We want a battery-powered, folding four-rotor drone that sprays crops, for contractors on fields too wet or steep for a tractor. It carries 30 litres (30 kg) and empties the tank within 5 minutes. Fine mist today and coarse drops tomorrow, without swapping nozzle parts. It should hover at least 6 minutes with a full tank and still land with a fifth of its charge. It has to run on the pack our dealers already charge: 51.8 V, 28 Ah, 10.2 kg, 230 by 98 mm, hanging 340 mm below a wider head. Changing the pack must need no tools.

Two people lift it off a pickup, so 45 kg at most with the pack and an empty tank. It takes off from a 3 m wide farm track, blades included. One person folds it by hand, and the airframe then fits between the wheel arches, 1.1 by 0.8 m; the blades may hang over the arches. Keep the filler caps under 1 m from the ground, because people pour from cans. Apart from the skids, nothing may hang lower than 150 mm, because of stubble. It lives with farm chemicals, dust and a garden hose. And it must refuse to start if an arm isn't locked.

We'll build about 500 a year and I'd like parts and labour under $5,000 without the pack. We're a small machining and assembly shop. Nobody here lays up carbon or welds aluminium, and mouldings come from outside, so every mould has to earn its money.

---

## What a full tank asks of the rotors

At 40 kg with its pack, plus 30 kg of liquid, the aircraft weighs 687 N. I size the hover at 180 N a rotor, which covers 73 kg. At 3,700 rpm a rotor should lift 320 N, so four give 1,280 N, 1.9 times the weight. The structure is meant to bear 335 N at each rotor, but the arm joints don't yet.

The pack holds 51.8 V × 28 Ah = 1.45 kWh. A fifth stays in reserve, which leaves 1.16 kWh. Six minutes then allow 11.6 kW, and this sets the rotor size.

## Layout choices

| Question | Chosen | Rejected, and why |
|---|---|---|
| Rotor size | 1.10 m, 10.4 kW in hover | 0.85 m: power rises as 1/diameter to 13.5 kW, or 5.2 minutes |
| Folding | Front arms back, rear arms forward, alongside the frame | Rear arms straight back: about 1.3 m from nose to rear rotor axis, before the motor |
| Droplets | Spinning discs, size set by speed | Pressure nozzles: another droplet size needs another tip |
| Blades | Moulded filled nylon | Carbon: we can't lay it up, and 4,000 bought blades a year work against the price |
| Frame joints | Milled corners with spigots in box tube | Welded tube: no welder |

The discs span 2.52 m each way, with at least 264 mm between neighbours. With a full tank it cannot lose a motor and stay up; this stays open until the buyer says whether flying with nobody beneath will do, or it needs more rotors. For the first, the flight controller has yet to be set to hold it to 7 m/s and 5 m above the ground, inside a mapped area that keeps 30 m away from pilot and bystanders. When a motor fails, it must stop the other three within half a second. In that time the aircraft covers up to 4.5 m and may be pushed to 11 m/s; down a 30° slope the ground is by then 7.6 m below, so it falls for 2.05 s and 22.5 m, about 27 m in all. From there it may slide on, so on a slope nobody may stand downhill of it.

## Tank and pack about the lift centre

The tank hangs by its shoulders between the side beams, 65 mm ahead of the rotors' centre. The pack stands 159 mm behind it. Their moments nearly cancel: 30 × 65 = 1,950 against 10.2 × 159 = 1,620 kg·mm. As the tank empties the balance moves back and the rear rotors carry more than the front ones.

The side beams are 30 × 50 × 4 mm box. Their weakest place is the hose slot, 644 mm from the front rotor: 335 N × 0.644 m = 216 N·m on about 4,400 mm³, or 49 MPa nominal. Even three times that, as at the edge of a round hole, is 147 MPa; 6061-T6 yields near 275 MPa. Hover gives 79 MPa there, below the fatigue strength of about 97.

## Arms that pass one another

On upright hinges, front and rear tubes would fold into the same space. So the front hinges lean 7° and those arms rise as they fold; the rear ones lean 11° and their arms drop beneath. The rear pair must fold first.

Each arm is a bought 50 × 2 mm carbon tube. Where it leaves its sleeve it sees 335 N × 0.559 m = 187 N·m on 3,480 mm³, or 54 MPa. The same front tube in aluminium would weigh 545 g against 310 g.

An over-centre lever opposite the hinge pin draws the joint faces together: 50 N on the handle gives up to 1.6 kN. It stops 3.5° past dead centre, and a spring plunger locks it there. An eccentric roller pin sets the pull and takes up wear. A Hall switch in the sleeve sees a magnet in the lever, so it reads "locked" only with the arm out and the lever home. Without that signal the motors don't arm.

## Blades on free pivots

A blade weighs about 189 g with its centre some 225 mm from the axis. At 3,700 rpm (387 rad/s) it pulls 0.189 × 0.225 × 387² = 6.4 kN. It turns on a steel sleeve clamped between hub and top plate, so tightening the M8 bolt doesn't lock the blade. Flutes core the thick root from below and leave ribs that run round the bore.

| Axis | Needs | Has |
|---|---|---|
| Rotor, direct drive | 7.6 N·m in hover, about 15 at full speed (estimates) | 8.4 N·m, 16 peak |
| Spray disc | 0.033 kg/s × 1,571 rad/s × 0.044² m² = 0.10 N·m | 0.13 N·m, 0.25 peak |
| Arm fold | by hand | lever and plunger |

The rotor motor gives 85 rpm per volt: 4,400 rpm unloaded at 51.8 V, above the 3,700 needed; whether it reaches these under load on a low pack is for the test stand. Two sealed 6002 bearings carry its shaft.

## Pieces and how they are made

| Pieces | Material | Process and what it asks |
|---|---|---|
| Beams, cross members | 6061 box tube | Sawn, ends milled for spigots, drilled in jigs |
| Hinge roots, sleeves | 6061 | Milled; the leaning joint end is cut on an angle plate |
| Latch lever, propeller hub | 7075 | Milled from flat bar |
| Motor pods | 6061 | One extruded section, sawn, bored and slit |
| Blades, clips, nose tray, nozzle housings | PA6-GF30 | Injection moulded, with draft |
| Rear tray | PA6-GF30 V0 | Moulded; flame-retardant under the power board |
| Spray discs and covers | Acetal | Moulded, welded at studs |
| Hood, rear cover | ASA | Moulded, for sun and weather |
| Tank | HDPE | Rotationally moulded; cheap tool for 500 a year |
| Tank necks | HDPE | Turned, spin-welded to the tank |
| Skids | 6061 tube, 25 × 2 | Bent soft, then aged |
| Keepers, straps, brackets | 5052 | Laser cut; straps and brackets also bent |
| Seats, seals, feet | EPDM | Cut from extrusions or sheet |

Bought: motors, controllers, pumps, check valves, flow meter, radars, flight electronics, carbon tubes, shoulder screws, bushes and the pack's socket.

## Current and liquid through a folding joint

Hover takes 10.4 kW / 51.8 V = 200 A. Three leads a pole feed the middle of two copper bars. Each half carries 100 A through 12 × 6 mm, or 1.4 A/mm², and 1.9 beside a fixing screw. From there 50 A goes to each arm, the front leads running inside the side beams.

Two power wires, a signal lead and an 8 mm hose cross each hinge through the hollow root. Bell mouths of 20 mm radius keep them off the edges. A loose coil in the tube pays out the 100 mm that folding takes, and a shock cord draws it back.

Two 4 l/min pumps under the tank feed the flow meter, and branch fittings on it split the flow to four nozzles. Each hose comes down inside its nozzle's stalk to a check valve.

## Building and servicing it

1. Screw the roots into the cross members, then join both ends with the beams.
2. Add middle member, pack guides, clips and landing gear.
3. Build the arms on the bench, pin them in, and set each latch.
4. Fit motors, propellers and nozzles.
5. Pull wires and hoses through the roots' wells and plug these. Fit trays and electronics, close the covers, then hang the flow meter and radars.
6. Lower in the tank with its pumps and screw on the two keepers. Plug in the pack.

For service, the tank lifts out once keepers, hoses and leads are off. A nozzle comes away with two screws after its hose and lead are unplugged.

## Against the brief

- **30 litres, 30 kg:** about 32 litres by a rough sum of the tank's blocks, to be confirmed by filling. Lift is 1.9 times the weight by calculation; the rotors need a test stand.
- **Empty in 5 minutes:** 30 / 8 = 3.75 minutes at the pumps' rating; to be tested through hoses and valves.
- **Fine and coarse drops:** to be tested; discs run up to 15,000 rpm.
- **6 minutes with a fifth left:** 6.7 minutes by calculation, but only about 6.0 with pumps and discs at their full ratings; to be tested, as the pack's losses at 200 A aren't in the sum. If it falls short, the rotors must grow.
- **Given pack, no tools:** the given sizes fit and no tool is needed; ramped guides, a thumb latch, and a post that stops a reversed pack. The pack's plug, latch and side channels are assumed, and must be compared with a dealer's pack.
- **45 kg:** met, 40 kg; the hover is sized for 43.
- **3 m track:** met, 2.52 m.
- **Folded 1.1 × 0.8 m:** met, under 1.0 × 0.7 m. The blades stick out well beyond this. One person's effort at latches and clips is still to be tried.
- **Caps under 1 m:** met, 0.89 m.
- **150 mm over stubble:** met, 213 mm under the pumps.
- **No start with an open arm:** provided for; to be tested on all four.
- **Chemicals, dust and hose:** to be tested; bays have foam gaskets and drains.
- **$5,000:** not costed. Moulded blades, extruded pods and the rotationally moulded tank serve it. Whether each of the 17 moulds earns its money isn't shown either: price them against machined or bought pieces.

Weak spots:

- **Arm joint.** Full thrust puts 335 × 0.649 = 217 N·m on a front joint. The latch and pin together press the faces with about 3.2 kN at 28 mm, good for 90 N·m. Beyond that the fork, pin and latch cheeks carry the rest, with 0.2 mm of play in the fork. This needs a proof load first. A full hover already opens the faces, with 180 × 0.649 = 117 N·m, so the need is missed: the latch's pull, the height of the faces or both must grow until they stay shut at 217 N·m; that adds weight and perhaps effort at the handle. At the present height it takes 217 / 0.028 = 7.8 kN on the faces, 2.4 times what they get. Lever, pins and plastic bushes have to be worked out for that pull, and the bushes must not creep under it.
- **Motor margin.** Hover uses about 90 % of the continuous torque, and that by estimate. Torque and winding heat must be measured before release; if they are too high, it takes a larger motor.
- **Blade flutter.** Estimated near 4,600 rpm, against 3,700 in use; untested. A spin test has to confirm it, and a sum for fatigue and creep has to show that the damp nylon root bears its 6.4 kN, or the root must be thickened.
- **No stop button.** The radio disarms the motors. If its link is gone for a second on the ground, the flight controller is to stop them by itself. In the air it is first to land the aircraft where it is, and then to stop them. Neither is set yet.

The model that follows still has the arm joint that opens in hover. This holds up release: no sprayer should go to a contractor before the joint stays shut under its proof load, and before the flight limits and the stop on a lost link are set in the controller and tried.

design.py (build123d, millimetres) builds the pieces and their assembly, and ends with product, the parts list, where each made piece names the folder of its shop programs. Its other words: bodies: what moves as one, the first standing still; joins: how the copies of a body hold; joints: a tree, each at 0 in the pose drawn; stops: copies that meet at the end of a range; cables: drawn only; order: each copy with the way it comes from, and how far; show: about six seconds of the product at work; bends: pressed aside as the other moves; carries: the load of its use; yearly: how many are made in a year; spec: the ratings, loads, sizes and flows of such a product; drives: what moves each axis; tools: tool points with their payload; balances: it walks, flies, swims or balances. Part 1 of 4:

FILE: design.py
"""Folding four-rotor crop sprayer, 30 litres. The nose points to -y, the aircraft's left is +x."""
from functools import cache
from math import cos, radians, sin, tan, tau

from build123d import *


# Frame
FRAME_Z = 655  # middle plane of frame and arms
MID_Y = 12  # middle of the frame
CORNER_X, CORNER_Y = 152, 224  # where the arms' axes meet the beams
FRAME_H, FRAME_WALL = 50, 4
BEAM_W, CROSS_W = 30, 40
BEAM_START, CROSS_START = 45, 30  # from a corner to the tubes' ends
BEAM_SPIGOT, CROSS_SPIGOT, SPIGOT_PLAY, SPIGOT_LEAD = 55, 40, 0.1, 0.8
SEAT_WALL, SEAT_R = 3.4, 6.5  # the tubes' ends are milled out for the spigots
WELL_AT, WELL_D, WELL_FLOOR, WELL_PLUG_D, WELL_PLUG_H = (-2, 6), 28, 11, 30, 6  # opens the corner where the cable ways meet
BEAM_SCREWS, CROSS_SCREWS = (58, 90), (42, 60)  # from a corner
BEAM_BORE, CROSS_BORE, CROSS_BORE_PAST, CABLE_BORE, CABLE_CHAMFER = 19, 24, 4, 25, 3  # cable ways
MOUTH_R, MOUTH_TURN, MOUTH_RUNOUT = 20, 65, 8  # bell mouths that the loom bends over when an arm is folded
CABLE_SLOT_X, CABLE_SLOT = 49, (46, 20)  # in the cross members
HOSE_SLOT_Y = -70  # a like slot under the beams
POWER_D, BATTERY_LEAD_D, SIGNAL_D, LEAD_D, BRANCH_HOSE_D, MAIN_HOSE_D = 6, 7.5, 4, 2.5, 8, 12
LOOM_SEAL_T = 5
# Where the leads pass a cross member's slot: from its middle, toward the bay, diameter
NOSE_LEADS = {"payload": (34, 0, SIGNAL_D), "trunk": (46, 1, POWER_D), "signal": (58, 4, SIGNAL_D)}
TAIL_LEADS = {"front -": (41, -3.5, POWER_D), "front +": (49, -3.5, POWER_D), "rear -": (41, 4.5, POWER_D), "rear +": (49, 4.5, POWER_D),
              "trunk": (57, -1, POWER_D), "signal": (64, 4, SIGNAL_D)}
MIDDLE_Y, MIDDLE_W, MIDDLE_H, MIDDLE_WALL = 76, 30, 15, 3  # channel between tank and battery
TOP_Z = FRAME_Z + FRAME_H / 2
CLEAR = {3: 3.4, 4: 4.5, 5: 5.5, 6: 6.6, 8: 9}  # ISO 273 clearance holes

# Folding joint
ARM_ANGLE = 41.5  # from the cross axis
JOINT_X = 90  # from a corner to the joint face
FRONT, REAR = -1, 1
HINGE_LEAN = {FRONT: 7, REAR: 11}  # front arms fold upward, rear arms downward and under them
FOLD = {FRONT: 135, REAR: 139}
ROOT_W, ROOT_HEAD, RING_D = 56, 39, 60
PIN_Y, PIN_D, KNUCKLE_R = 40, 10, 10
FORK_H, TONGUE_H = 48, 22
PIN_L, PIN_SHIM = 50, 1.5
BUSH_D, BUSH_L, BUSH_FLANGE_D, BUSH_FLANGE = 12, 10, 18, 1
FORK_GAP = TONGUE_H + 2 * BUSH_FLANGE + 0.2
SLEEVE_D, SLEEVE_L, SLEEVE_HEAD = 58, 90, 26
NECK_D, NECK_L = 51, 8
TUBE_START = 38  # floor of the tube's socket
TUBE_BOLT_X, TUBE_BOLT_L = 66, 6  # two pegs, whose tips end flush with the tube's bore
LATCH_Y, LATCH_PIVOT_X, CATCH_X, LATCH_PIN_D = -41, -9, 13, 8
LATCH_EAR_Y, LATCH_EAR_H, LATCH_T, LATCH_GAP = -53, 29.6, 14, 14.4
LATCH_EYE, LATCH_PIN_L, LATCH_INNER_Y = 10, 30, -32
LATCH_OPEN, LATCH_PAST = 33, 3.5  # shut, the lever stands so far past its dead centre
CATCH_D, CATCH_CAM_D, CATCH_THROW, CATCH_FLATS, CATCH_HEAD, CATCH_THREAD = 12, 10, 0.4, 10, 5, 11
ROLLER_D, ROLLER_BORE = 18, 12
SAFETY_AT, SAFETY_THREAD, SAFETY_PIN, SAFETY_HOLE, SAFETY_TRAVEL = (-25, -46), 8, 4, 5, 4  # the second catch, under the ears
SENSOR_X, SENSOR_D, SENSOR_L, SENSOR_GAP, MAGNET_SEAT = 30, 6, 10, 1, (6.1, 3.2)

# Arm
TUBE_D, TUBE_WALL, TUBE_SEAT = 50, 2, 50.1
FRONT_REACH, REAR_REACH = 739, 711  # from a corner to its rotor
TUBE_PAST = 58  # beyond the rotor's axis
POD_L, POD_W, POD_TOP, POD_PLATE_W, POD_PLATE_T = 90, 57, 44, 78, 7
POD_LUG_W, POD_BOTTOM, POD_SLIT = 26, -40, 2
POD_CLAMP_X, POD_CLAMP_Z, POD_SET_X = 34, -33, -30
MOTOR_HOLES = [(x, y) for x in (-22, 22) for y in (-33.5, 33.5)]  # M5 on an 80 circle
DROP_D, DROP_LINER_L = 16, 60  # way down to the nozzle
POD_DROP_D = DROP_D + 2 * POD_SLIT  # it lies across the slit, and clears the liner however far the clamp shuts
ESC_X, ESC_L, ESC_W, ESC_BASE, ESC_TOP = -140, 116, 50, 20, 70
ESC_HOLE_D = 24
STRAP_X, STRAP_W, STRAP_T, STRAP_SCREW_Y, STRAP_END = 25, 16, 1.5, 33, 38
STRAP_TOP = ESC_BASE - 0.5  # the gap lets the screws draw the strap tight
END_CAP_L, END_CAP_BORE = 28, 49

# Rotor
MOTOR_D, MOTOR_H, MOTOR_SHAFT = 122, 63, 15
HUB_W, HUB_T, HUB_FLANGE_D, HUB_PLATE_T = 36, 11, 58, 5
HUB_HOLES = [(x, y) for x in (-9, 9) for y in (-20, 20)]
HUB_WALL_X, HUB_WALL_T = 19.5, 6
PIVOT_X, PIVOT_D, PIVOT_BORE = 42, 14, 8.2
EYE_D, EYE_T, SLIP_T = 38, 20, 1
PAD_D, PAD_T = 24, 1.5
HUB_GAP = EYE_T + 2 * SLIP_T + 0.8 * PAD_T  # the squeezed pad makes the washers drag on the blade
REAR_ROTOR_TURN = 10
BLADE_SWING, BLADE_STOW, ROTOR_STOW = 94.5, 88, {FRONT: 10, REAR: 46}
# A rotor lifts 180 N at 2800 rpm (hover, tank full), and 320 N at 3700 rpm.
# From the pivot: station, leading edge, trailing edge, thickness, pitch angle, height
BLADE = [(2, 18, -18, 18, 0, 0), (19, 18, -18, 16.5, 0, 0), (34, 19, -19, 13.2, 5, 0.5), (54, 24, -27, 9.4, 14, 1), (82, 34, -43, 7, 19, 1),
         (125, 40, -48, 6.6, 16.5, 2), (200, 40, -38, 6.4, 11.5, 2), (300, 36, -26, 6, 8, 0),
         (400, 30, -17, 4.6, 5.5, -5), (475, 24, -11, 3, 5, -10), (510, 15, -8, 2, 5, -15)]
BLADE_CAMBER = 0.3  # of the thickness; it keeps the lift from twisting the blade
SHANK = (19, 82)  # between these stations the oval shank turns into the aerofoil
FLUTE_PITCH, FLUTE_W = 6.7, 2  # the root is cored from below, along the pull
FLUTE_STARTS = {-1: 7.5, 0: 11, 1: 7.5, 3: 52}  # by row from the pivot; rows 2 and -2 meet round the bore
FLUTE_SKINS = (2.4, 3, 3.6, 4.2, 5, 7)  # over the flutes, at the first stations

# Nozzle, in heights from the arm's axis
FLANGE_D, FLANGE_T, FLANGE_HOLES = 56, 5, [(-21, 7), (21, 7)]
COUPLING_D, COUPLING_TOP, COUPLING_L = 28, -57, 46
COUPLING_BORE, COUPLING_CLAMPS = 21.2, (38, 8)
STALK_D, STALK_WALL, STALK_TOP, STALK_L = 22, 1.5, -83, 126
NOZZLE_TOP, NOZZLE_H, NOZZLE_D, NOZZLE_WALL = -192, 104, 59, 2.2
NOZZLE_MOTOR_Z, NOZZLE_SCREW_R = -50, 19.5  # from the housing's top
VALVE_IN_Z, VALVE_SCREW_Z, VALVE_OUT_Z, VALVE_STUB_D, VALVE_PORT_D = -42, -70, -96, 10, 13
DISC_D, DISC_Z, DISC_SHAFT = 88, -309, 6
DISC_RIM, DISC_GAP, DISC_EYE_D, DISC_EYE_Z, DISC_WALL = 2.6, 1, 52, 10, 1.8  # the liquid leaves by the gap between disc and cover
DISC_VANES, DISC_STUDS, DISC_STUD_R, DISC_STUD_D, DISC_TEETH = 18, 6, 33, 2.6, 60

# Landing gear
LEG_X, TRACK, SKID_D, SKID_WALL = 143, 524, 25, 2
SKID_RADII = (50, 72, 50, 50, 50, 50, 72, 50)
LEG_BEND_Z, KNEE_Y, HUMP_FOOT_Y, HUMP_Y, HUMP_Z = 507, 410, 184, 112, 137
FOOT_D, FOOT_BORE, FOOT_L, FOOT_Y = 38, 24.6, 94, 259
FOOT_Z, TREAD_W = 22, 12  # the skid's axis above the tread
SOCKET_D, SOCKET_BORE, SOCKET_L, SOCKET_FLOOR, SOCKET_PILOT, SOCKET_BOLT = 32, 25.3, 44, 7, 2, 30
SOCKET_Z = FRAME_Z - ROOT_W / 2 + SOCKET_PILOT
BRACE_D, BRACE_WALL, BRACE_Z, BRACE_GAP = 18, 1.5, 300, 16
CLAMP_WALL, CLAMP_L, CLAMP_REACH, CLAMP_BOLT, CLAMP_GAP = 3, 56, 54, 44, 1
CLAMP_EARS, CLAMP_EAR_OUT, CLAMP_EAR_T, CLAMP_BOSS = (22, -15), 20.5, 3.5, 7
CLIP_Y, CLIP_MOUTH_TURN, CLIP_WRAP = 100, -6, 25  # the jaws reach so far past the tube's middle, and leave a mouth of 46
CLIP_T, CLIP_FOOT, CLIP_FOOT_T, CLIP_LINER = 22, 48, 5.3, 3
CLIP_HOLES = [(v, w) for v in (-11, 11) for w in (-18, 18)]

# Tank, in heights from its shoulders
TANK_Y, SEAT_T, SEAT_L, SEAT_Y = -62, 4, 160, -32
TANK_WALL = 3.5
TANK_X, TANK_HALF_L, TANK_EAVE, TANK_TOP = 168, 128, 96, 161
TANK_LOW_X, TANK_LOW_HALF_L, TANK_FLOOR = 130, 123, -394
KEEPER_Y, KEEPER_W, KEEPER_T, KEEPER_REACH, KEEPER_PLAY = 0, 44, 6, 34, 0.6  # plates under the beams that lock the tank in
KEEPER_HOLES = [(0, y) for y in (-14, 14)]  # from the beam's middle
KEEPER_POCKET, POCKET_LEAN = (20, 14), 80  # height and depth
TANK_PANELS = [(22, -200, 12, 250), (-55, -95, 24, 50), (-55, -265, 24, 100), (80, -295, 30, 30)]  # y, z, width, height
TANK_FLUTES, FLUTE_DEPTH = (18, 46, 74), 3  # steps that draw sideways
FILLER_UP, FILLER_LEAN, FILLER_D, FILLER_L = 60, 35, 96, 48  # up the roof from the eave
FILLER_BORE, FILLER_PILOT, FILLER_PITCH, FILLER_THREAD = 78, 84, 4, 18
OUTLET_D, OUTLET_L, OUTLET_BORE, OUTLET_PILOT, OUTLET_PITCH, OUTLET_THREAD = 44, 22, 20, 28, 3, 17
PROBE_AT, PROBE_D = (40, 100, 170), 12
CAP_D, CAP_H = 128, 27
CAP_WALL, CAP_THREAD, CAP_TURNS, CAP_SEAL_T, CAP_POCKET, CAP_POCKET_D = 2.6, 16, 3.5, 3, 2, 91.2
STRAINER_RIM, STRAINER_SEAT_D, STRAINER_SEAT = 1, 83, 1.5  # sunk, so that the seal bears on the neck's lip

# Covers, from the middle of their cross member, pointing to -y
COVER_WALL, COVER_DRAFT = 2.5, 3
GASKET_T, GASKET_W, GASKET_GAP, DRAIN_D = 3, 3, 2.2, 4
TRAY_FLANGE, HOOD_BACK = 3, 19
RIM_Z = TOP_Z + TRAY_FLANGE
NOSE = dict(half=167, length=171, corner=58, depth=59, towers=[(100, -66, 38), (120, -135, 22)], drain=(125, -95))
TAIL = dict(half=160, length=112, corner=30, depth=50, towers=[(112, -88, 18)], drain=(95, -70))
TRAY_HOLES = [(x, y) for x in (-77, 77) for y in (-12, 12)]
ROOT_ROOM = [(121.5, 30), (121.5, -20.5), (131, -20.5), (191, -73.5), (191, 30)]  # where a hinge root fills the tray's flange
BOSS_H, PILOT_D = 8, 2.3
STUB_AT, STUB_D, STUB_TOP = (137, -77), 28, 68
ANTENNA_AT, ANTENNA_L = (150, -109), 118
CAMERA_Y, CAMERA_SCREW_X = -140, 14
SCOOP = (62, 14, 20)  # half its width, its top below the rim, its lean
HUB_BOARD = dict(at=(0, -54), size=(110, 44), holes=[(x, y) for x in (-50, 50) for y in (-17, 17)])
BAR_L, BAR_W, BAR_T, BAR_Y, BAR_SCREW_X, LUG_EYE_T = 128, 12, 6, 13, 28, 2.5  # a copper bar for each pole
BAR_LUGS = {"battery": 16, "front": 40, "rear": 56}  # from its middle, where the third battery lead ends
POWER_BOARD = dict(at=(0, -68), size=(164, 66), holes=[(s * x, t * y) for x, y in ((76, 28), (BAR_SCREW_X, BAR_Y)) for s in (-1, 1) for t in (-1, 1)])
PILOT_UNIT = dict(at=(0, -118), size=(96, 60, 26), holes=[(x, y) for x in (-52, 52) for y in (-22, 22)])
SIDE_UNIT = dict(at=(83, -118), size=(36, 50, 18), holes=[(0, -29), (0, 29)])

# Battery and brackets
BATTERY_Y = MID_Y + CORNER_Y - sum(BEAM_SCREWS) / 2
BATTERY_X, BATTERY_HALF_T, BATTERY_DROP, BATTERY_HEAD = 108, 49, 330, 56
GUIDE_L, GUIDE_W, GUIDE_H, GUIDE_WALL, GUIDE_ROOF = 56, 55, 44, 3, 24
GUIDE_DROP, GUIDE_RAMP, GUIDE_PLAY, GUIDE_SPACER_D = 58, (6, 15), 0.3, 8
KEY_POST_D, KEY_POST_H = 15, 60  # a pack that is turned round lands on it
# The battery's socket, from the middle of the rear cross member, y to the rear
PLUG_W, PLUG_L, PLUG_H, PLUG_AFT, PLUG_WALL, PLUG_FLOOR, PLUG_FLOAT = 46, 34, 48, 5, 4, 28, 1.5
PLUG_FLANGE, PLUG_DECK, PLUG_BOSS_X, PLUG_BOSS_D, PLUG_BOLT_Y = (68, 44), 20, 28.5, 6, 9
METER_PLATE_T, RADAR_PLATE_T, BEND_RATIO = 5, 2.5, 1.2
METER_PLATE_W, METER_PLATE_H, METER_PLATE_Y, METER_SCREW_X = 48, 190, -16, 12
METER_HOLES = [(x, z) for z in (-40, -165) for x in (-14, 14)]
RADAR_PLATE_W, RADAR_PLATE_H, RADAR_PLATE_Y, RADAR_SCREW_X, RADAR_SCREW_Z = 70, 50, -40, 24, 35

ON = (Align.CENTER, Align.CENTER, Align.MIN)
UNDER = (Align.CENTER, Align.CENTER, Align.MAX)
SIDES = (1, -1)

# A left joint, seen from its corner: x along the arm, the pin on +y. The rear one is mounted upside down.
JOINT = Rot(0, 0, -ARM_ANGLE) * Pos(JOINT_X, 0, 0)
LEAN = {end: Rot(0, HINGE_LEAN[end], 0) for end in SIDES}
HINGE = {end: JOINT * LEAN[end] for end in SIDES}


def point(place, *xyz):
    return (place * Pos(*xyz)).position


def way(place, *xyz):
    return point(place, *xyz) - place.position


def facing(at, direction):
    """A place whose z points along the direction."""
    return Plane(origin=at, z_dir=direction).location


def folded_arm(end):
    arm = HINGE[end] * Pos(0, PIN_Y, 0) * Rot(0, 0, FOLD[end]) * Pos(0, -PIN_Y, 0) * LEAN[end].inverse()
    return Axis(arm.position, way(arm, 1, 0, 0))


def clip_plane(end):
    """A clip stands on the beam, square to its folded arm."""
    along = folded_arm(end).direction
    return Plane(origin=(BEAM_W / 2, CORNER_Y + CLIP_Y, 0), x_dir=(1, 0, 0), z_dir=(0, -along.Y, -along.Z))


def clip_centre(end):
    return clip_plane(end).to_local_coords(clip_plane(end).intersect(folded_arm(end)))


def leg_point(z):
    """A point on the slanted part of the left rear leg, from the frame's middle."""
    part = (LEG_BEND_Z - z) / (LEG_BEND_Z - FOOT_Z)
    return Vector(LEG_X + part * (TRACK / 2 - LEG_X), CORNER_Y + part * (KNEE_Y - CORNER_Y), z)


def skid_corners():
    rear = [Vector(LEG_X, CORNER_Y, SOCKET_Z - SOCKET_FLOOR), leg_point(LEG_BEND_Z), leg_point(FOOT_Z),
            Vector(TRACK / 2, HUMP_FOOT_Y, FOOT_Z), Vector(leg_point(HUMP_Z).X, HUMP_Y, HUMP_Z)]
    return rear + [Vector(p.X, -p.Y, p.Z) for p in reversed(rear)]


BRACE_AT = leg_point(BRACE_Z)
LEG_WAY = (leg_point(LEG_BEND_Z) - BRACE_AT).normalized()


def rod(at, direction, d, length, end_d=None):
    """A cylinder, or a cone to end_d, from a point along a direction."""
    plane = Plane(origin=at, z_dir=direction)
    return Solid.make_cone(d / 2, end_d / 2, length, plane) if end_d else Solid.make_cylinder(d / 2, length, plane)


def hole(at, along, d, depth, tap=False):
    return dict(at=tuple(at), along=tuple(along), d=d, depth=depth, tap=tap)


def bores(holes):
    return [rod(h["at"], h["along"], h["d"], h["depth"]) for h in holes]


def outline(*corners):
    """A flat face through (x, y) or (x, y, radius) corners."""
    with BuildSketch() as sketch:
        with BuildLine():
            Polyline(*[c[:2] for c in corners], close=True)
        make_face()
        for x, y, radius in (c for c in corners if len(c) == 3):
            fillet(sketch.vertices().sort_by_distance((x, y, 0))[0], radius)
    return sketch.sketch


def turned(*corners):
    """A solid of revolution about z through (radius, z) corners."""
    with BuildPart() as body:
        with BuildSketch(Plane.XZ):
            add(outline(*corners))
        revolve(axis=Axis.Z)
    return body.part


def mirrored(part, plane):
    with BuildPart() as twin:
        add(part.mirror(plane))
    return twin.part


def radial_ribs(profile, thickness, count):
    """Ribs of one (radius, z) profile, evenly round z."""
    with BuildPart() as rib:
        with BuildSketch(Plane.XZ):
            add(profile)
        extrude(amount=thickness / 2, both=True)
    return [rib.part.rotate(Axis.Z, (k + 0.5) * 360 / count) for k in range(count)]


def faceted(faces, radius, inset=0, buried=False):
    """A convex body with rounded edges, alike on both sides of x = 0. A face is a point and its outward direction.
    The underside of a body that is buried in another stays sharp."""
    with BuildPart() as body:
        Box(1500, 1500, 1500)
        for (x, y, z), (u, v, w) in faces:
            for side in SIDES if u else (1,):
                split(bisect_by=Plane(origin=(side * x, y, z), z_dir=(side * u, v, w)).offset(-inset), keep=Keep.BOTTOM)
        if radius:
            sharp = min(body.faces(), key=lambda f: f.normal_at().Z).edges() if buried else []
            fillet([e for e in body.edges() if e not in sharp], radius - inset)
    return body.part


# ---------------------------------------------------------------- frame

def spigot_section(width, play=0):
    with BuildSketch() as section:
        RectangleRounded(width - 2 * SEAT_WALL - play, FRAME_H - 2 * SEAT_WALL - play, SEAT_R)
    return section.sketch


def beam_holes():
    top, down = FRAME_H / 2, (0, 0, -1)
    holes = [hole((0, end * (CORNER_Y - y), top), down, CLEAR[5], FRAME_H) for end in SIDES for y in BEAM_SCREWS]
    holes += [hole((x, MIDDLE_Y, top), down, 4, FRAME_WALL, tap=True) for x in (-6, 6)]
    holes += [hole((x, KEEPER_Y - MID_Y + y, -top), (0, 0, 1), 4, FRAME_WALL, tap=True) for x, y in KEEPER_HOLES]
    for end in SIDES:  # for the clips, in both walls, so that one beam serves both sides
        spots = [clip_plane(end).from_local_coords((0, v, w)) for v, w in CLIP_HOLES]
        holes += [hole((side * BEAM_W / 2, end * (CORNER_Y - at.Y), -end * at.Z), (-side, 0, 0), 4, FRAME_WALL, tap=True)
                  for at in spots for side in SIDES]
    return holes


def make_side_beam():
    with BuildPart() as beam:
        with BuildSketch(Plane.XZ):
            Rectangle(BEAM_W, FRAME_H)
            Rectangle(BEAM_W - 2 * FRAME_WALL, FRAME_H - 2 * FRAME_WALL, mode=Mode.SUBTRACT)
        extrude(amount=CORNER_Y - BEAM_START, both=True)
        for end in SIDES:
            extrude(Plane.XZ.offset(end * (CORNER_Y - BEAM_START)) * spigot_section(BEAM_W), -end * (BEAM_SPIGOT + 1), mode=Mode.SUBTRACT)
        with BuildSketch(), Locations((0, HOSE_SLOT_Y)):
            SlotOverall(*CABLE_SLOT, rotation=90)
        extrude(amount=-FRAME_H, mode=Mode.SUBTRACT)
        add(bores(beam_holes()), mode=Mode.SUBTRACT)
    return beam.part


def cross_holes():
    top, down = FRAME_H / 2, (0, 0, -1)
    holes = [hole((side * (CORNER_X - x), 0, top), down, CLEAR[5], FRAME_H) for side in SIDES for x in CROSS_SCREWS]
    holes += [hole((x, y, top), down, 4, FRAME_WALL, tap=True) for x, y in TRAY_HOLES]
    holes += [hole((0, end * PLUG_BOLT_Y, top), down, CLEAR[4], FRAME_H) for end in SIDES]
    return holes + [hole((side * METER_SCREW_X, 0, -top), (0, 0, 1), 4, FRAME_WALL, tap=True) for side in SIDES]


def make_cross_member():
    with BuildPart() as member:
        with BuildSketch(Plane.YZ):
            Rectangle(CROSS_W, FRAME_H)
            Rectangle(CROSS_W - 2 * FRAME_WALL, FRAME_H - 2 * FRAME_WALL, mode=Mode.SUBTRACT)
        extrude(amount=CORNER_X - CROSS_START, both=True)
        for end in SIDES:
            extrude(Plane.YZ.offset(end * (CORNER_X - CROSS_START)) * spigot_section(CROSS_W), -end * (CROSS_SPIGOT + 1), mode=Mode.SUBTRACT)
        with BuildSketch(), Locations((CABLE_SLOT_X, 0), (-CABLE_SLOT_X, 0)):
            SlotOverall(*CABLE_SLOT)
        extrude(amount=FRAME_H, both=True, mode=Mode.SUBTRACT)
        add(bores(cross_holes()), mode=Mode.SUBTRACT)
    return member.part


def middle_holes():
    return [hole((side * CORNER_X + x, 0, 0), (0, 0, 1), CLEAR[4], MIDDLE_WALL) for side in SIDES for x in (-6, 6)]


def key_post_holes():
    return [hole((0, 0, 0), (0, 0, 1), CLEAR[5], MIDDLE_WALL)]


def make_middle_member():
    with BuildPart() as member:
        Box(2 * CORNER_X + BEAM_W, MIDDLE_W, MIDDLE_H, align=ON)
        with Locations((0, 0, MIDDLE_WALL)):
            Box(2 * CORNER_X + BEAM_W, MIDDLE_W - 2 * MIDDLE_WALL, MIDDLE_H, align=ON, mode=Mode.SUBTRACT)
        add(bores(middle_holes() + key_post_holes()), mode=Mode.SUBTRACT)
    return member.part


# ---------------------------------------------------------------- folding joint

SPIGOT_HOLES = [(0, y) for y in BEAM_SCREWS] + [(-x, 0) for x in CROSS_SCREWS]


def root_holes(end):
    """The three cable ways, and the well over their meeting, through which the edges are broken and the leads are fed."""
    top = (*WELL_AT, -end * ROOT_W / 2)
    return [hole(point(JOINT, 3, 0, 0), way(JOINT, -1, 0, 0), CABLE_BORE, JOINT_X + 5),
            hole((-CROSS_START - CROSS_SPIGOT, 0, 0), (1, 0, 0), CROSS_BORE, CROSS_START + CROSS_SPIGOT + CROSS_BORE_PAST),
            hole((0, BEAM_START + BEAM_SPIGOT, 0), (0, -1, 0), BEAM_BORE, BEAM_START + BEAM_SPIGOT),
            hole(top, (0, 0, end), WELL_D, ROOT_W / 2 + WELL_FLOOR), hole(top, (0, 0, end), WELL_PLUG_D, WELL_PLUG_H)]


MOUTH_DEPTH = MOUTH_R * sin(radians(MOUTH_TURN))


def mouth_point(turn, off=0):
    """Radius and depth of a point on the bell mouth, or so far off it; turn 0 is the throat."""
    return CABLE_BORE / 2 + 0.1 + MOUTH_R - (MOUTH_R + off) * cos(radians(turn)), MOUTH_DEPTH - (MOUTH_R + off) * sin(radians(turn))


def cable_mouth(side):
    lip, throat, centre = mouth_point(MOUTH_TURN), mouth_point(0), mouth_point(0, MOUTH_RUNOUT)
    floor = MOUTH_DEPTH + MOUTH_RUNOUT
    with BuildPart() as mouth:
        with BuildSketch(Plane.XZ):
            with BuildLine():
                ThreePointArc(lip, mouth_point(MOUTH_TURN / 2), throat)
                RadiusArc(throat, (centre[0], floor), -MOUTH_RUNOUT)
                Polyline((centre[0], floor), (0, floor), (0, 0), lip)
            make_face()
        revolve(axis=Axis.Z)
    return Rot(0, side * 90, 0) * mouth.part


def safety_hole(end):
    """In the lower ear."""
    return hole(point(HINGE[end], *SAFETY_AT, end * LATCH_EAR_H / 2), way(HINGE[end], 0, 0, -end), SAFETY_THREAD, (LATCH_EAR_H - LATCH_GAP) / 2, tap=True)


@cache
def root_head():
    """The fork for the hinge and the ears for the latch, about the middle of the joint face."""
    half, tip = ROOT_W / 2, PIN_Y + KNUCKLE_R
    with BuildPart() as head:
        with BuildSketch():
            add(outline((-ROOT_HEAD, -half), (-32, -half, 6.5), (-32, LATCH_EAR_Y, 6), (0, LATCH_EAR_Y, 4), (0, tip),
                        (-14, tip, 8), (-26, half, 7), (-ROOT_HEAD, half)))
            with Locations((0, PIN_Y)):
                Circle(KNUCKLE_R)
        extrude(amount=RING_D, both=True)
        with BuildSketch(Plane.YZ) as end:
            Circle(RING_D / 2)
            Rectangle(tip + 1, FORK_H, align=(Align.MIN, Align.CENTER))
            Rectangle(1 - LATCH_EAR_Y, LATCH_EAR_H, align=(Align.MAX, Align.CENTER))
            fillet(end.vertices().filter_by_position(Axis.X, -half, half), 5.5)
            with Locations((half - 2, 0)):
                RectangleRounded(tip, FORK_GAP, 5.1, align=(Align.MIN, Align.CENTER), mode=Mode.SUBTRACT)
            with Locations((1.5 - half, 0)):
                RectangleRounded(tip, LATCH_GAP, 5.1, align=(Align.MAX, Align.CENTER), mode=Mode.SUBTRACT)
        extrude(amount=ROOT_HEAD + 1, both=True, mode=Mode.INTERSECT)
        with Locations((0, PIN_Y)):
            Hole(PIN_D / 2)
        with Locations((LATCH_PIVOT_X, LATCH_Y)):
            Hole(LATCH_PIN_D / 2)
        add(cable_mouth(-1), mode=Mode.SUBTRACT)
    return head.part


@cache
def hinge_root(end):
    half = ROOT_W / 2
    slope, across = tan(radians(ARM_ANGLE)), half / cos(radians(ARM_ANGLE))
    with BuildPart() as root:
        with BuildSketch():
            add(outline((-CROSS_START, -CROSS_W / 2), ((CROSS_W / 2 - across) / slope, -CROSS_W / 2, 9),
                        tuple(point(JOINT, 0, -half, 0))[:2], tuple(point(JOINT, 0, half, 0))[:2],
                        (BEAM_W / 2, across - slope * BEAM_W / 2, 9), (BEAM_W / 2, BEAM_START), (-BEAM_W / 2, BEAM_START),
                        (-BEAM_W / 2, CROSS_W / 2, 9), (-CROSS_START, CROSS_W / 2)))
        extrude(amount=half, both=True)
        split(bisect_by=Plane(HINGE[end] * Plane.YZ.offset(-ROOT_HEAD).location), keep=Keep.BOTTOM)
        add(HINGE[end] * root_head())
        Box(400, 400, ROOT_W, mode=Mode.INTERSECT)
        for plane, width, length in ((Plane.XZ.offset(-BEAM_START), BEAM_W, BEAM_SPIGOT), (Plane.YZ.offset(-CROSS_START), CROSS_W, CROSS_SPIGOT)):
            with BuildSketch(plane):
                add(spigot_section(width, SPIGOT_PLAY))
            extrude(amount=-length)
            chamfer(root.faces().sort_by(Axis(plane.origin, plane.z_dir))[0].edges(), SPIGOT_LEAD)
        add(rod((LEG_X - CORNER_X, 0, end * half), (0, 0, -end), SOCKET_D, SOCKET_PILOT), mode=Mode.SUBTRACT)  # seat of the leg socket
        with Locations((LEG_X - CORNER_X, 0)):
            Hole(4)
        with Locations(*SPIGOT_HOLES):
            Hole(2.5)
        for bore in bores([*root_holes(end), safety_hole(end)]):
            add(bore, mode=Mode.SUBTRACT)
    return root.part


def make_front_left_root():
    return hinge_root(FRONT)


def make_front_right_root():
    return mirrored(hinge_root(FRONT), Plane.YZ)


def make_rear_left_root():
    return hinge_root(REAR)


def make_rear_right_root():
    return mirrored(hinge_root(REAR), Plane.YZ)


SENSOR_FLOOR_Y = LATCH_INNER_Y + SENSOR_GAP + SENSOR_L


def sleeve_holes(end):
    """For the tube's pegs, the lock sensor and its lead."""
    pegs = [hole((TUBE_BOLT_X, side * SLEEVE_D / 2, 0), (0, -side, 0), 5, TUBE_BOLT_L, tap=True) for side in SIDES]
    at = point(LEAN[end], SENSOR_X, -SLEEVE_D / 2, 0)
    return pegs + [hole(at, (0, 1, 0), SENSOR_D + 0.1, SLEEVE_D / 2 + SENSOR_FLOOR_Y), hole(at, (0, 1, 0), SENSOR_D - 0.5, SLEEVE_D / 2)]


def sleeve_exit(end):
    """Where the cable way, which is square to the joint face, meets the floor of the tube's socket."""
    return Vector(TUBE_START, 0, -TUBE_START * tan(radians(HINGE_LEAN[end])))


@cache
def sleeve_head():
    """The tongue for the hinge and the ears for the catch pin."""
    tip = PIN_Y + KNUCKLE_R
    with BuildPart() as head:
        with BuildSketch():
            add(outline((0, LATCH_EAR_Y, 4), (40, LATCH_EAR_Y), (40, 32), (21, 32, 6.5), (12, tip, 8), (0, tip)))
            with Locations((0, PIN_Y)):
                Circle(KNUCKLE_R)
        extrude(amount=RING_D, both=True)
        with BuildSketch(Plane.YZ) as end:
            Circle(RING_D / 2)
            Rectangle(tip + 1, TONGUE_H, align=(Align.MIN, Align.CENTER))
            Rectangle(1 - LATCH_EAR_Y, LATCH_EAR_H, align=(Align.MAX, Align.CENTER))
            fillet(end.vertices().filter_by_position(Axis.X, -RING_D / 2, 0), 5.5)
            with Locations((1.5 - ROOT_W / 2, 0)):
                RectangleRounded(tip, LATCH_GAP, 5.1, align=(Align.MAX, Align.CENTER), mode=Mode.SUBTRACT)
            with Locations(*[(PIN_Y, face * (TONGUE_H / 2 + 15)) for face in SIDES]):  # room for the fork
                RectangleRounded(31, 30, 5.1, mode=Mode.SUBTRACT)
        extrude(amount=41, both=True, mode=Mode.INTERSECT)
        with Locations((0, PIN_Y)):
            Hole(BUSH_D / 2)
        with Locations((CATCH_X, LATCH_Y)):
            Hole(LATCH_PIN_D / 2)
    return head.part


@cache
def hinge_sleeve(end):
    neck_end = SLEEVE_HEAD + NECK_L
    with BuildPart() as sleeve:
        add(LEAN[end] * sleeve_head())
        split(bisect_by=Plane.YZ.offset(SLEEVE_HEAD), keep=Keep.BOTTOM)
        add(Rot(0, 90, 0) * turned((0, SLEEVE_HEAD), (NECK_D / 2, SLEEVE_HEAD), (NECK_D / 2, neck_end), (SLEEVE_D / 2, neck_end),
                                   (SLEEVE_D / 2, SLEEVE_L - 1), (SLEEVE_D / 2 - 1, SLEEVE_L), (0, SLEEVE_L)))
        add(Rot(0, 90, 0) * turned((0, TUBE_START), (TUBE_SEAT / 2, TUBE_START), (TUBE_SEAT / 2, SLEEVE_L - 1), (TUBE_SEAT / 2 + 1, SLEEVE_L),
                                   (0, SLEEVE_L)), mode=Mode.SUBTRACT)
        for cutter in (rod((0, 0, 0), (1, 0, 0), CABLE_BORE, TUBE_START + 5), cable_mouth(1), rod((CATCH_X, LATCH_Y, 0), (0, 0, -end), CATCH_D, RING_D)):
            add(LEAN[end] * cutter, mode=Mode.SUBTRACT)
        add(rod(sleeve_exit(end), (-1, 0, 0), CABLE_BORE + 2 * CABLE_CHAMFER, CABLE_CHAMFER + 2, CABLE_BORE - 4), mode=Mode.SUBTRACT)
        for bore in bores(sleeve_holes(end)):
            add(bore, mode=Mode.SUBTRACT)
    return sleeve.part


def make_front_left_sleeve():
    return hinge_sleeve(FRONT)


def make_front_right_sleeve():
    return mirrored(hinge_sleeve(FRONT), Plane.XY)


def make_rear_left_sleeve():
    return hinge_sleeve(REAR)


def make_rear_right_sleeve():
    return mirrored(hinge_sleeve(REAR), Plane.XY)


CATCH_FIT, CATCH_JOURNAL, CATCH_TOP = 0.03, (LATCH_EAR_H - LATCH_GAP) / 2 - 0.4, (LATCH_EAR_H + LATCH_GAP) / 2 + CATCH_HEAD


def make_catch_pin():
    """The roller runs on an eccentric: turned by its flats, it sets the latch's pull and takes up wear. Its nut clamps the lower ear at z = 0."""
    end, low, high = -CATCH_JOURNAL - CATCH_THREAD, (LATCH_PIN_D - CATCH_FIT) / 2, (CATCH_D - CATCH_FIT) / 2
    with BuildPart() as pin:
        add(turned((0, end), (2.3, end), (3, end + 0.7), (3, -CATCH_JOURNAL - 2), (2.3, -CATCH_JOURNAL - 2), (2.3, -CATCH_JOURNAL),  # M6
                   (low - 0.4, -CATCH_JOURNAL), (low, 0.4 - CATCH_JOURNAL), (low, 0), (0, 0)))
        add(rod((0, -CATCH_THROW, 0), (0, 0, 1), CATCH_CAM_D - CATCH_FIT, LATCH_GAP))
        add(rod((0, 0, LATCH_GAP), (0, 0, 1), 2 * high, CATCH_TOP - LATCH_GAP))
        with Locations((0, 0, CATCH_TOP)), GridLocations(CATCH_FLATS + 2, 1, 2, 1):
            Box(2, CATCH_D, CATCH_HEAD - 0.5, align=UNDER, mode=Mode.SUBTRACT)
    return pin.part


def make_catch_roller():
    with BuildPart() as roller:
        add(ring(ROLLER_D, ROLLER_BORE, LATCH_T))
        chamfer(roller.edges().filter_by(GeomType.CIRCLE).group_by(Axis.Z)[-1], 0.4)
    return roller.part


ROLLER_AT = (CATCH_X, LATCH_Y - CATCH_THROW)


def latch_holes():
    return [hole((SENSOR_X, LATCH_INNER_Y, 0), (0, -1, 0), *MAGNET_SEAT)]


def make_latch_lever():
    """Tail, eye, hook and handle. The hook's straight flank draws the roller in, up to 1.6 kN under 50 N on the handle,
    and passes its dead centre before the roller seats: the pull then holds it shut."""
    inner, seat = LATCH_INNER_Y, ROLLER_D / 2
    pull = (Vector(ROLLER_AT) - Vector(LATCH_PIVOT_X, LATCH_Y)).rotate(Axis.Z, LATCH_PAST)
    hook = Plane(ROLLER_AT, pull, (0, 0, 1)).location
    heel, foot, ahead = (point(hook, x, y, 0) for x, y in ((-seat - 1, 0), (seat, 0), (seat, 1)))
    tip = foot + (ahead - foot) * (inner - foot.Y) / (ahead.Y - foot.Y)
    with BuildPart() as lever:
        with BuildSketch():
            add(outline((-45, -49), (-45, -54, 2), (-8, -57, 20), (8, -65, 20), (30, -65, 25), (62, -45, 40), (108, -43, 30), (130, -52, 2),
                        (133, -46, 2), (110, -35, 30), (44, -35, 8), (37, inner, 4), (tip.X, inner, 2), (foot.X, foot.Y), (heel.X, heel.Y),
                        (0, inner, 4), (-15, inner, 5), (-30, -43, 20)))
            with Locations(hook * Pos(-0.5, 0)):
                SlotCenterToCenter(1, ROLLER_D, mode=Mode.SUBTRACT)
            with Locations((LATCH_PIVOT_X, LATCH_Y)):
                Circle(LATCH_EYE / 2, mode=Mode.SUBTRACT)
            with Locations(SAFETY_AT):
                Circle(SAFETY_HOLE / 2, mode=Mode.SUBTRACT)
        extrude(amount=LATCH_T / 2, both=True)
        add(bores(latch_holes()), mode=Mode.SUBTRACT)
    return lever.part


def ring(outer, inner, length):
    with BuildPart() as body:
        Cylinder(outer / 2, length, align=ON)
        Hole(inner / 2)
    return body.part


def clip_mouth():
    """The opening of clip and liner, about the tube's axis. The tube springs the jaws apart as it passes."""
    x, y, _ = point(Rot(0, 0, -CLIP_WRAP), 0, 56, 0)
    return Rot(0, 0, CLIP_MOUTH_TURN) * outline((0, 0), (x, -y), (60, -y), (60, y), (x, y))


def clip_jaws():
    """Two flared lips that lead the tube in."""
    return [Rot(0, 0, CLIP_MOUTH_TURN) * outline((8, s * 28), (12.5, s * 25.4, 2), (26, s * 32, 1), (24.5, s * 35, 1), (13, s * 30.5), (8, s * 31)) for s in SIDES]


def arm_clip(end):
    """A foot, a pocketed stay and an open ring."""
    centre, seat = clip_centre(end), TUBE_D / 2 + CLIP_LINER
    across = Vector(0, 0, 1).cross(centre).normalized()
    with BuildSketch() as side:
        add(outline((1, -19), (17, -19), tuple(centre - across * 26)[:2], tuple(centre + across * 32)[:2], (6, 19), (1, 19)))
        with Locations(centre):
            Circle(seat + 4.4)
            Circle(seat, mode=Mode.SUBTRACT)
            add(clip_mouth(), mode=Mode.SUBTRACT)
            add(clip_jaws())
    with BuildSketch() as pockets:
        add(outline((6, -15.5), (15.5, -15.5), tuple(centre - across * 22.5)[:2], tuple(centre + across * 28.5)[:2], (8, 15.5), (6, 15.5)))
        with Locations(centre):
            Circle(seat + 3, mode=Mode.SUBTRACT)
        with Locations(centre * 0.4):
            Rectangle(3, 90, rotation=centre.get_angle(Vector(1, 0, 0)), mode=Mode.SUBTRACT)
    with BuildPart() as clip:
        extrude(side.sketch, CLIP_T / 2, taper=0.9)
        for pocket in pockets.faces():
            extrude(Pos(0, 0, CLIP_T / 2) * pocket, CLIP_T / 2 - 1.75, dir=(0, 0, -1), taper=1, mode=Mode.SUBTRACT)
        with BuildSketch(Plane.YZ):
            add(outline((-20, 0), (20, 0), (19.5, CLIP_FOOT / 2, 4), (-19.5, CLIP_FOOT / 2, 4)))
        foot = extrude(amount=CLIP_FOOT_T + 1, mode=Mode.PRIVATE)
        add(foot.split(Plane(origin=(CLIP_FOOT_T, 0, CLIP_HOLES[1][1] - 2), z_dir=(1, 0, 0.01)), Keep.BOTTOM))
        mirror(about=Plane.XY)
        with BuildSketch(Plane.YZ):  # the foot is cored from its back
            RectangleRounded(32, 25, 2)
            RectangleRounded(12, 41, 2)
        extrude(amount=2, mode=Mode.SUBTRACT)
        add([rod((0, y, z), (1, 0, 0), CLEAR[4], CLIP_FOOT_T) for y, z in CLIP_HOLES], mode=Mode.SUBTRACT)
    return clip.part


def make_upper_clip():
    return arm_clip(FRONT)


def make_lower_clip():
    return arm_clip(REAR)  # it hangs low enough for the rear arm to pass under the front one on a plain hinge


def make_clip_liner():
    with BuildPart() as liner:
        with BuildSketch():
            Circle(TUBE_D / 2 + CLIP_LINER - 0.03)
            Circle(TUBE_D / 2 + 0.3, mode=Mode.SUBTRACT)
            add(clip_mouth(), mode=Mode.SUBTRACT)
        extrude(amount=CLIP_T / 2 - 1, both=True)
    return liner.part


# ---------------------------------------------------------------- motor pod and propeller

def pod_section(bore):
    """The extruded section: motor plate, ring, clamp lugs and two voids."""
    half, plate, lug = POD_W / 2, POD_PLATE_W / 2, POD_LUG_W / 2
    under = POD_TOP - POD_PLATE_T
    with BuildSketch() as section:
        add(outline((0, POD_BOTTOM), (lug, POD_BOTTOM, 1), (lug, 0), (half, 0), (half, under, 0.5), (plate, under, 1), (plate, POD_TOP, 1), (0, POD_TOP)))
        add(outline((9, 28, 2), (24, 16, 2), (24, 38, 3), (9, 38, 3)), mode=Mode.SUBTRACT)
        mirror(about=Plane.YZ)
        Circle(half)
        Circle(bore / 2, mode=Mode.SUBTRACT)
    return section.sketch


def pod_holes():
    up, down, lug = (0, 0, 1), (0, 0, -1), POD_LUG_W / 2
    holes = [hole((0, 0, POD_BOTTOM), up, POD_DROP_D, 18), hole((POD_SET_X, 0, POD_TOP), down, 5, 20, tap=True)]
    holes += [hole((x, y, POD_TOP), down, CLEAR[5], POD_PLATE_T) for x, y in MOTOR_HOLES]
    holes += [hole((x, y, POD_BOTTOM), up, 4, 9, tap=True) for x, y in FLANGE_HOLES]
    for x in (-POD_CLAMP_X, POD_CLAMP_X):
        holes += [hole((x, -lug, POD_CLAMP_Z), (0, 1, 0), CLEAR[5], lug), hole((x, lug, POD_CLAMP_Z), (0, -1, 0), 5, lug, tap=True)]
    return holes


def make_motor_pod():
    with BuildPart() as pod:
        with BuildSketch(Plane.YZ):
            add(pod_section(TUBE_SEAT))
            Rectangle(POD_SLIT, -POD_BOTTOM, align=(Align.CENTER, Align.MAX), mode=Mode.SUBTRACT)
        extrude(amount=POD_L / 2, both=True)
        add(rod((-POD_L / 2, 0, 0), (1, 0, 0), TUBE_SEAT + 1.6, 1, TUBE_SEAT - 0.4), mode=Mode.SUBTRACT)  # lead-in
        add(bores(pod_holes()), mode=Mode.SUBTRACT)
    return pod.part


def end_cap_room():
    seat = TUBE_PAST - POD_L / 2
    return turned((0, 0), (END_CAP_BORE / 2, 0), (END_CAP_BORE / 2, seat), (22.5, seat), (14, END_CAP_L - 3), (0, END_CAP_L - 3))


def make_end_cap():
    with BuildPart() as cap:
        add(turned((0, 0), (POD_W / 2, 0), (POD_W / 2 - 0.5, 15, 2), (24, 16), (16, END_CAP_L, 3), (0, END_CAP_L)))
        add(radial_ribs(outline((15, 14), (26, 14), (25, 19), (19, 26), (15, 26)), 3, 12))
        add(turned((6, END_CAP_L), (11, END_CAP_L), (10.5, END_CAP_L + 2), (6.5, END_CAP_L + 2)))  # ring on the crown
        with BuildSketch(Plane.XZ):  # pull tab
            add(outline((26, 0), (42, 0), (42, 7, 2), (26, 14)))
        extrude(amount=3, both=True)
        add(end_cap_room(), mode=Mode.SUBTRACT)
    return cap.part


def strap_holes():
    return [hole((0, side * STRAP_SCREW_Y, STRAP_TOP), (0, 0, -1), CLEAR[3], STRAP_T) for side in SIDES]


def make_controller_strap():
    inner, outer, under = TUBE_D / 2, TUBE_D / 2 + STRAP_T, STRAP_TOP - STRAP_T
    with BuildPart() as strap:
        with BuildSketch(Plane.YZ):
            Circle(outer)
            Circle(inner, mode=Mode.SUBTRACT)
            Rectangle(2 * outer, outer, align=(Align.CENTER, Align.MIN), mode=Mode.SUBTRACT)
            for s in SIDES:
                add(outline((s * inner, 0), (s * outer, 0), (s * outer, under, STRAP_T), (s * STRAP_END, under),
                            (s * STRAP_END, STRAP_TOP), (s * inner, STRAP_TOP, 2 * STRAP_T)))
        extrude(amount=STRAP_W / 2, both=True)
        add(bores(strap_holes()), mode=Mode.SUBTRACT)
    return strap.part


def make_hub():
    with BuildPart() as hub:
        with BuildSketch() as plan:
            SlotCenterToCenter(2 * PIVOT_X, HUB_W)
            Circle(HUB_FLANGE_D / 2)
            fillet([v for v in plan.vertices() if abs(v.X) < HUB_FLANGE_D / 2], 8)
        extrude(amount=HUB_T)
        with BuildSketch(Plane.XY.offset(HUB_T)), Locations((HUB_WALL_X, 0), (-HUB_WALL_X, 0)):  # the blades' stops
            RectangleRounded(HUB_WALL_T, HUB_W, 1)
        extrude(amount=HUB_GAP)
        Hole(MOTOR_SHAFT / 2)
        with Locations(*HUB_HOLES):
            Hole(CLEAR[5] / 2)
        with Locations((PIVOT_X, 0), (-PIVOT_X, 0)):
            Hole(4)
    return hub.part


def make_hub_plate():
    with BuildPart() as plate:
        with BuildSketch() as plan:
            Rectangle(2 * PIVOT_X, HUB_W - 12)
            with Locations((PIVOT_X, 0), (-PIVOT_X, 0)):
                Circle(HUB_W / 2)
            fillet([v for v in plan.vertices() if abs(v.X) < PIVOT_X], 10)
            with Locations((PIVOT_X, 0), (-PIVOT_X, 0)):
                Circle(4.2, mode=Mode.SUBTRACT)
        extrude(amount=HUB_PLATE_T)
    return plate.part


def make_pivot_sleeve():
    with BuildPart() as sleeve:
        add(ring(PIVOT_D - 0.2, PIVOT_BORE, HUB_GAP))
        chamfer(sleeve.edges().filter_by(GeomType.CIRCLE).group_by(Axis.Z)[-1].sort_by(SortBy.RADIUS)[-1], 0.4)
    return sleeve.part


def chord_ends(station, lead, trail, thick, pitch, height):
    return [Vector(station, y, height + y * tan(radians(pitch))) for y in (lead, trail)]

def aerofoil(row):
    """A cambered section with a round nose, thickest at a quarter of its chord, and a trailing edge 0.8 thick. Toward the eye it becomes an oval."""
    nose, tail = chord_ends(*row)
    oval = min(max((SHANK[1] - row[0]) / (SHANK[1] - SHANK[0]), 0), 1)
    camber = BLADE_CAMBER * row[3] * (1 - oval)
    points = []
    for k in range(-6, 7):
        turn = radians(30 * k)
        part = oval * (1 - cos(turn)) / 2 + (1 - oval) * (k / 6) ** 2
        half = oval * (row[3] - 0.4) / 2 * sin(turn) + (1 - oval) * 1.54 * (row[3] - 0.4) * k / 6 * (1 - (k / 6) ** 2) ** 1.5
        rise = half + 0.4 * k / 6 + 4 * camber * part * (1 - part)
        points.append(nose + (tail - nose) * part + Vector(0, 0, rise))
    return Wire([Edge.make_spline(points, parameters=list(range(13))), Edge.make_line(points[-1], points[0])])


def flute_floor(y):
    """The side view of a flute. Its floor follows the blade's back, and runs out through the underside."""
    eye, top, skin = EYE_D / 2, EYE_T / 2, FLUTE_SKINS[0]
    corners = [(-eye, -top - 2), (-eye, top - skin), (max((eye - skin - 1) ** 2 - y ** 2, 0) ** 0.5, top - skin)]
    for row, skin in zip(BLADE[1:], FLUTE_SKINS[1:]):
        section = aerofoil(row)
        back = min((section @ (k / 200) for k in range(100, 198)), key=lambda p: abs(p.Y - y))
        corners.append((row[0], round(back.Z - skin, 1)))
    corners[3] = (corners[2][0] + 3.5, corners[3][1])  # it drops before the eye's edge does
    return Plane.XZ.offset(-y) * outline(*corners, (corners[-1][0], -top - 2))


@cache
def make_anticlockwise_blade():
    """The root's ribs run unbroken from the aerofoil round the bore and back, like a sling."""
    eye, top, end = EYE_D / 2, EYE_T / 2, BLADE[len(FLUTE_SKINS)][0]
    floors = [flute_floor(row * FLUTE_PITCH) for row in range(-2, 4)]
    with BuildPart() as flutes:
        for floor in floors:
            extrude(floor, FLUTE_PITCH / 2, both=True)
        with BuildSketch(Plane.XY.offset(-top - 1)):
            with Locations((end / 2, 0)):
                SlotCenterToCenter(end, 4 * FLUTE_PITCH + FLUTE_W)
                SlotCenterToCenter(end, 4 * FLUTE_PITCH - FLUTE_W, mode=Mode.SUBTRACT)
            split(bisect_by=Plane.YZ.offset(end - 1), keep=Keep.BOTTOM)
            with PolarLocations(2 * FLUTE_PITCH, 3, 135, 135):  # webs pass the pin's thrust to the outer rib
                Rectangle(2 * FLUTE_W, FLUTE_W, mode=Mode.SUBTRACT)
            with Locations(*[(x + end / 2, row * FLUTE_PITCH) for row, x in FLUTE_STARTS.items()]):
                SlotCenterToCenter(end, FLUTE_W)
        extrude(amount=EYE_T + 1, taper=0.7, mode=Mode.INTERSECT)
    with BuildPart() as blade:
        add(Rot(0, 0, 180) * turned((0, -top), (eye - 0.15, -top, 1), (eye, -0.2), (eye, 0.2), (eye - 0.15, top, 1), (0, top)))
        add(Solid.make_loft([aerofoil(row) for row in BLADE]))
        add(flutes.part, mode=Mode.SUBTRACT)
        add([rod((0, 0, 0), (0, 0, face), PIVOT_D, top, PIVOT_D + 0.2) for face in SIDES], mode=Mode.SUBTRACT)
    return blade.part


def make_clockwise_blade():
    return mirrored(make_anticlockwise_blade(), Plane.XZ)


# ---------------------------------------------------------------- nozzle

FLANGE_CONE_D, FLANGE_SPIGOT = 34, 20


def flange_holes():
    return [hole((x, y, 0), (0, 0, -1), CLEAR[4], FLANGE_T) for x, y in FLANGE_HOLES]


def make_nozzle_flange():
    shoulder = COUPLING_TOP - POD_BOTTOM
    end, spigot = shoulder - FLANGE_SPIGOT, STALK_D / 2
    with BuildPart() as flange:
        add(turned((DROP_D / 2, 0), (DROP_D / 2, end), (spigot - 1, end), (spigot, end + 1), (spigot, shoulder), (COUPLING_D / 2, shoulder),
                   (FLANGE_CONE_D / 2, -FLANGE_T), (FLANGE_D / 2, -FLANGE_T), (FLANGE_D / 2, 0)))
        add(bores(flange_holes()), mode=Mode.SUBTRACT)
    return flange.part


def make_stalk_coupling():
    return ring(COUPLING_D, COUPLING_BORE, COUPLING_L)


def make_nozzle_stalk():
    return ring(STALK_D, STALK_D - 2 * STALK_WALL, STALK_L)


STALK_SEAT = STALK_TOP - STALK_L - NOZZLE_TOP
NOZZLE_SCREWS = [tuple(point(Rot(0, 0, 45 + 90 * k), NOZZLE_SCREW_R, 0, 0))[:2] for k in range(4)]


def nozzle_room():
    inner = NOZZLE_D / 2 - NOZZLE_WALL
    return turned((0, -NOZZLE_H), (inner + 0.4, -NOZZLE_H), (inner - 0.9, -34), (12, STALK_SEAT - 2), (9.5, STALK_SEAT - 2),
                  (9.4, STALK_SEAT), (0, STALK_SEAT))


VALVE_STUBS = ((VALVE_IN_Z, VALVE_PORT_D), (VALVE_SCREW_Z, VALVE_STUB_D), (VALVE_OUT_Z, VALVE_STUB_D))


def nozzle_holes():
    """The hose is drawn out through the top one and plugged into the valve, which then pushes it back."""
    return [hole((-NOZZLE_D / 2 - 0.5, 0, z), (1, 0, 0), d + 0.5, 7) for z, d in VALVE_STUBS]


def nozzle_wells():
    wells = [rod((x, y, NOZZLE_MOTOR_Z + 2.5), (0, 0, 1), 6.4, 34, 7.4) for x, y in NOZZLE_SCREWS]
    return wells + [rod((0, 0, STALK_SEAT), (0, 0, 1), STALK_D + 0.1, -STALK_SEAT, STALK_D + 0.45)]


@cache
def nozzle_moulding():
    outer = NOZZLE_D / 2
    skin = turned((0, -NOZZLE_H), (outer + 0.3, -NOZZLE_H), (outer - 0.7, -33, 4), (14, -17), (13.6, 0, 1), (0, 0))
    with BuildPart() as housing:
        add(skin)
        add(nozzle_room(), mode=Mode.SUBTRACT)
        add([rod((x, y, NOZZLE_MOTOR_Z), (0, 0, 1), 10, 34, 11) & skin for x, y in NOZZLE_SCREWS])  # screw wells
        add(nozzle_wells(), mode=Mode.SUBTRACT)
        add([rod((x, y, NOZZLE_MOTOR_Z), (0, 0, 1), CLEAR[3], 3) for x, y in NOZZLE_SCREWS], mode=Mode.SUBTRACT)
    return housing.part


def make_nozzle_housing():
    with BuildPart() as housing:
        add(nozzle_moulding())
        add(bores(nozzle_holes()), mode=Mode.SUBTRACT)
    return housing.part


DISC_SEAT = 8  # the shaft's end, above the rim


def disc_room():
    return turned((0, 0), (9, 0), (4, DISC_SEAT - 2), (0, DISC_SEAT - 2))


def disc_cone(rise=0):
    """The room under the cover. Spin presses the film against this cone, and out to its toothed rim."""
    rim = DISC_RIM + DISC_GAP
    return turned((0, 0), (DISC_D / 2 - 1, 0), (DISC_D / 2 - 1, rim + rise), (DISC_EYE_D / 2, DISC_EYE_Z + rise), (0, DISC_EYE_Z + rise))


def disc_studs():
    return [rod(point(Rot(0, 0, 180 / DISC_VANES + k * 360 / DISC_STUDS), DISC_STUD_R, 0, 1), (0, 0, 1), DISC_STUD_D + 0.2, DISC_EYE_Z, DISC_STUD_D)
            for k in range(DISC_STUDS)]


def make_spray_disc():
    rim = DISC_D / 2
    with BuildPart() as disc:
        add(radial_ribs(outline((DISC_EYE_D / 2 - 4, 1), (rim - 2, 1), (rim - 2.2, DISC_EYE_Z), (DISC_EYE_D / 2 + 2, DISC_EYE_Z)), 1.2, DISC_VANES))
        add(disc_cone(), mode=Mode.INTERSECT)
        add([stud & disc_cone(DISC_WALL) for stud in disc_studs()])
        add(turned((0, 0), (rim, 0), (rim - 0.1, DISC_RIM), (10.5, DISC_WALL), (5.4, DISC_SEAT), (5.2, DISC_SEAT + 6), (0, DISC_SEAT + 6)))  # a shallow dish
        add(disc_room(), mode=Mode.SUBTRACT)
        with BuildSketch(Plane.XY.offset(DISC_SEAT)):  # for the shaft with its flat
            Circle(DISC_SHAFT / 2)
            with Locations((DISC_SHAFT - 0.5, 0)):
                Rectangle(DISC_SHAFT, DISC_SHAFT, mode=Mode.SUBTRACT)
        extrude(amount=6, mode=Mode.SUBTRACT)
        Hole(CLEAR[3] / 2)
    return disc.part


def make_disc_cover():
    rim, low = DISC_D / 2, DISC_RIM + DISC_GAP
    with BuildPart() as cover:
        add(turned((rim - 1, low), (rim, low), (rim - 0.1, low + DISC_WALL - 0.3), (DISC_EYE_D / 2, DISC_EYE_Z + DISC_WALL), (DISC_EYE_D / 2, DISC_EYE_Z)))
        with BuildSketch(), PolarLocations(rim + 0.5, DISC_TEETH):
            Rectangle(1.8, 1.8, rotation=45)
        extrude(amount=DISC_EYE_Z, mode=Mode.SUBTRACT)
        add(disc_studs(), mode=Mode.SUBTRACT)
    return cover.part


# ---------------------------------------------------------------- landing gear

def skid_holes():
    return [hole((LEG_X + SKID_D / 2, end * CORNER_Y, SOCKET_Z - SOCKET_BOLT), (-1, 0, 0), CLEAR[5], SKID_D) for end in SIDES]


def make_skid():
    corners = skid_corners()
    with BuildPart() as skid:
        with BuildLine() as path:
            FilletPolyline(*corners, radius=SKID_RADII)
        with BuildSketch(Plane(origin=corners[0])):
            Circle(SKID_D / 2)
            Circle(SKID_D / 2 - SKID_WALL, mode=Mode.SUBTRACT)
        sweep(path=path.wire())
        add(bores(skid_holes()), mode=Mode.SUBTRACT)
    return skid.part


def socket_holes():
    return [hole((SOCKET_D / 2, 0, -SOCKET_BOLT), (-1, 0, 0), CLEAR[5], SOCKET_D)]


def make_leg_socket():
    outer, inner = SOCKET_D / 2 - 0.05, SOCKET_BORE / 2
    with BuildPart() as socket:
        add(turned((CLEAR[8] / 2, 0), (CLEAR[8] / 2, -SOCKET_FLOOR), (inner, -SOCKET_FLOOR), (inner, 0.8 - SOCKET_L), (inner + 0.8, -SOCKET_L),
                   (outer - 1, -SOCKET_L), (outer, 1 - SOCKET_L), (outer, 0)))
        add(bores(socket_holes()), mode=Mode.SUBTRACT)
    return socket.part


def make_foot_sleeve():
    with BuildPart() as foot:
        with BuildSketch():
            Circle(FOOT_D / 2)
            RectangleRounded(TREAD_W, FOOT_Z, 2, align=(Align.CENTER, Align.MIN))
            Circle(FOOT_BORE / 2, mode=Mode.SUBTRACT)
        extrude(amount=FOOT_L)
    return foot.part


BRACE_HALF = round(BRACE_AT.X) - BRACE_GAP


def brace_holes():
    """For the clamps, square to the plane of the legs, and upright for the radar."""
    normal = Vector(1, 0, 0).cross(LEG_WAY).normalized()
    holes = [hole(Vector(side * (BRACE_AT.X - CLAMP_BOLT), 0, 0) - normal * BRACE_D / 2, normal, CLEAR[4], BRACE_D) for side in SIDES]
    return holes + [hole((side * RADAR_SCREW_X, 0, BRACE_D / 2), (0, 0, -1), CLEAR[4], BRACE_D) for side in SIDES]


def make_brace():
    with BuildPart() as brace:
        with BuildSketch(Plane.YZ):
            Circle(BRACE_D / 2)
            Circle(BRACE_D / 2 - BRACE_WALL, mode=Mode.SUBTRACT)
        extrude(amount=BRACE_HALF, both=True)
        add(bores(brace_holes()), mode=Mode.SUBTRACT)
    return brace.part


CLAMP_PAD = BRACE_D / 2 + CLAMP_WALL + 0.5
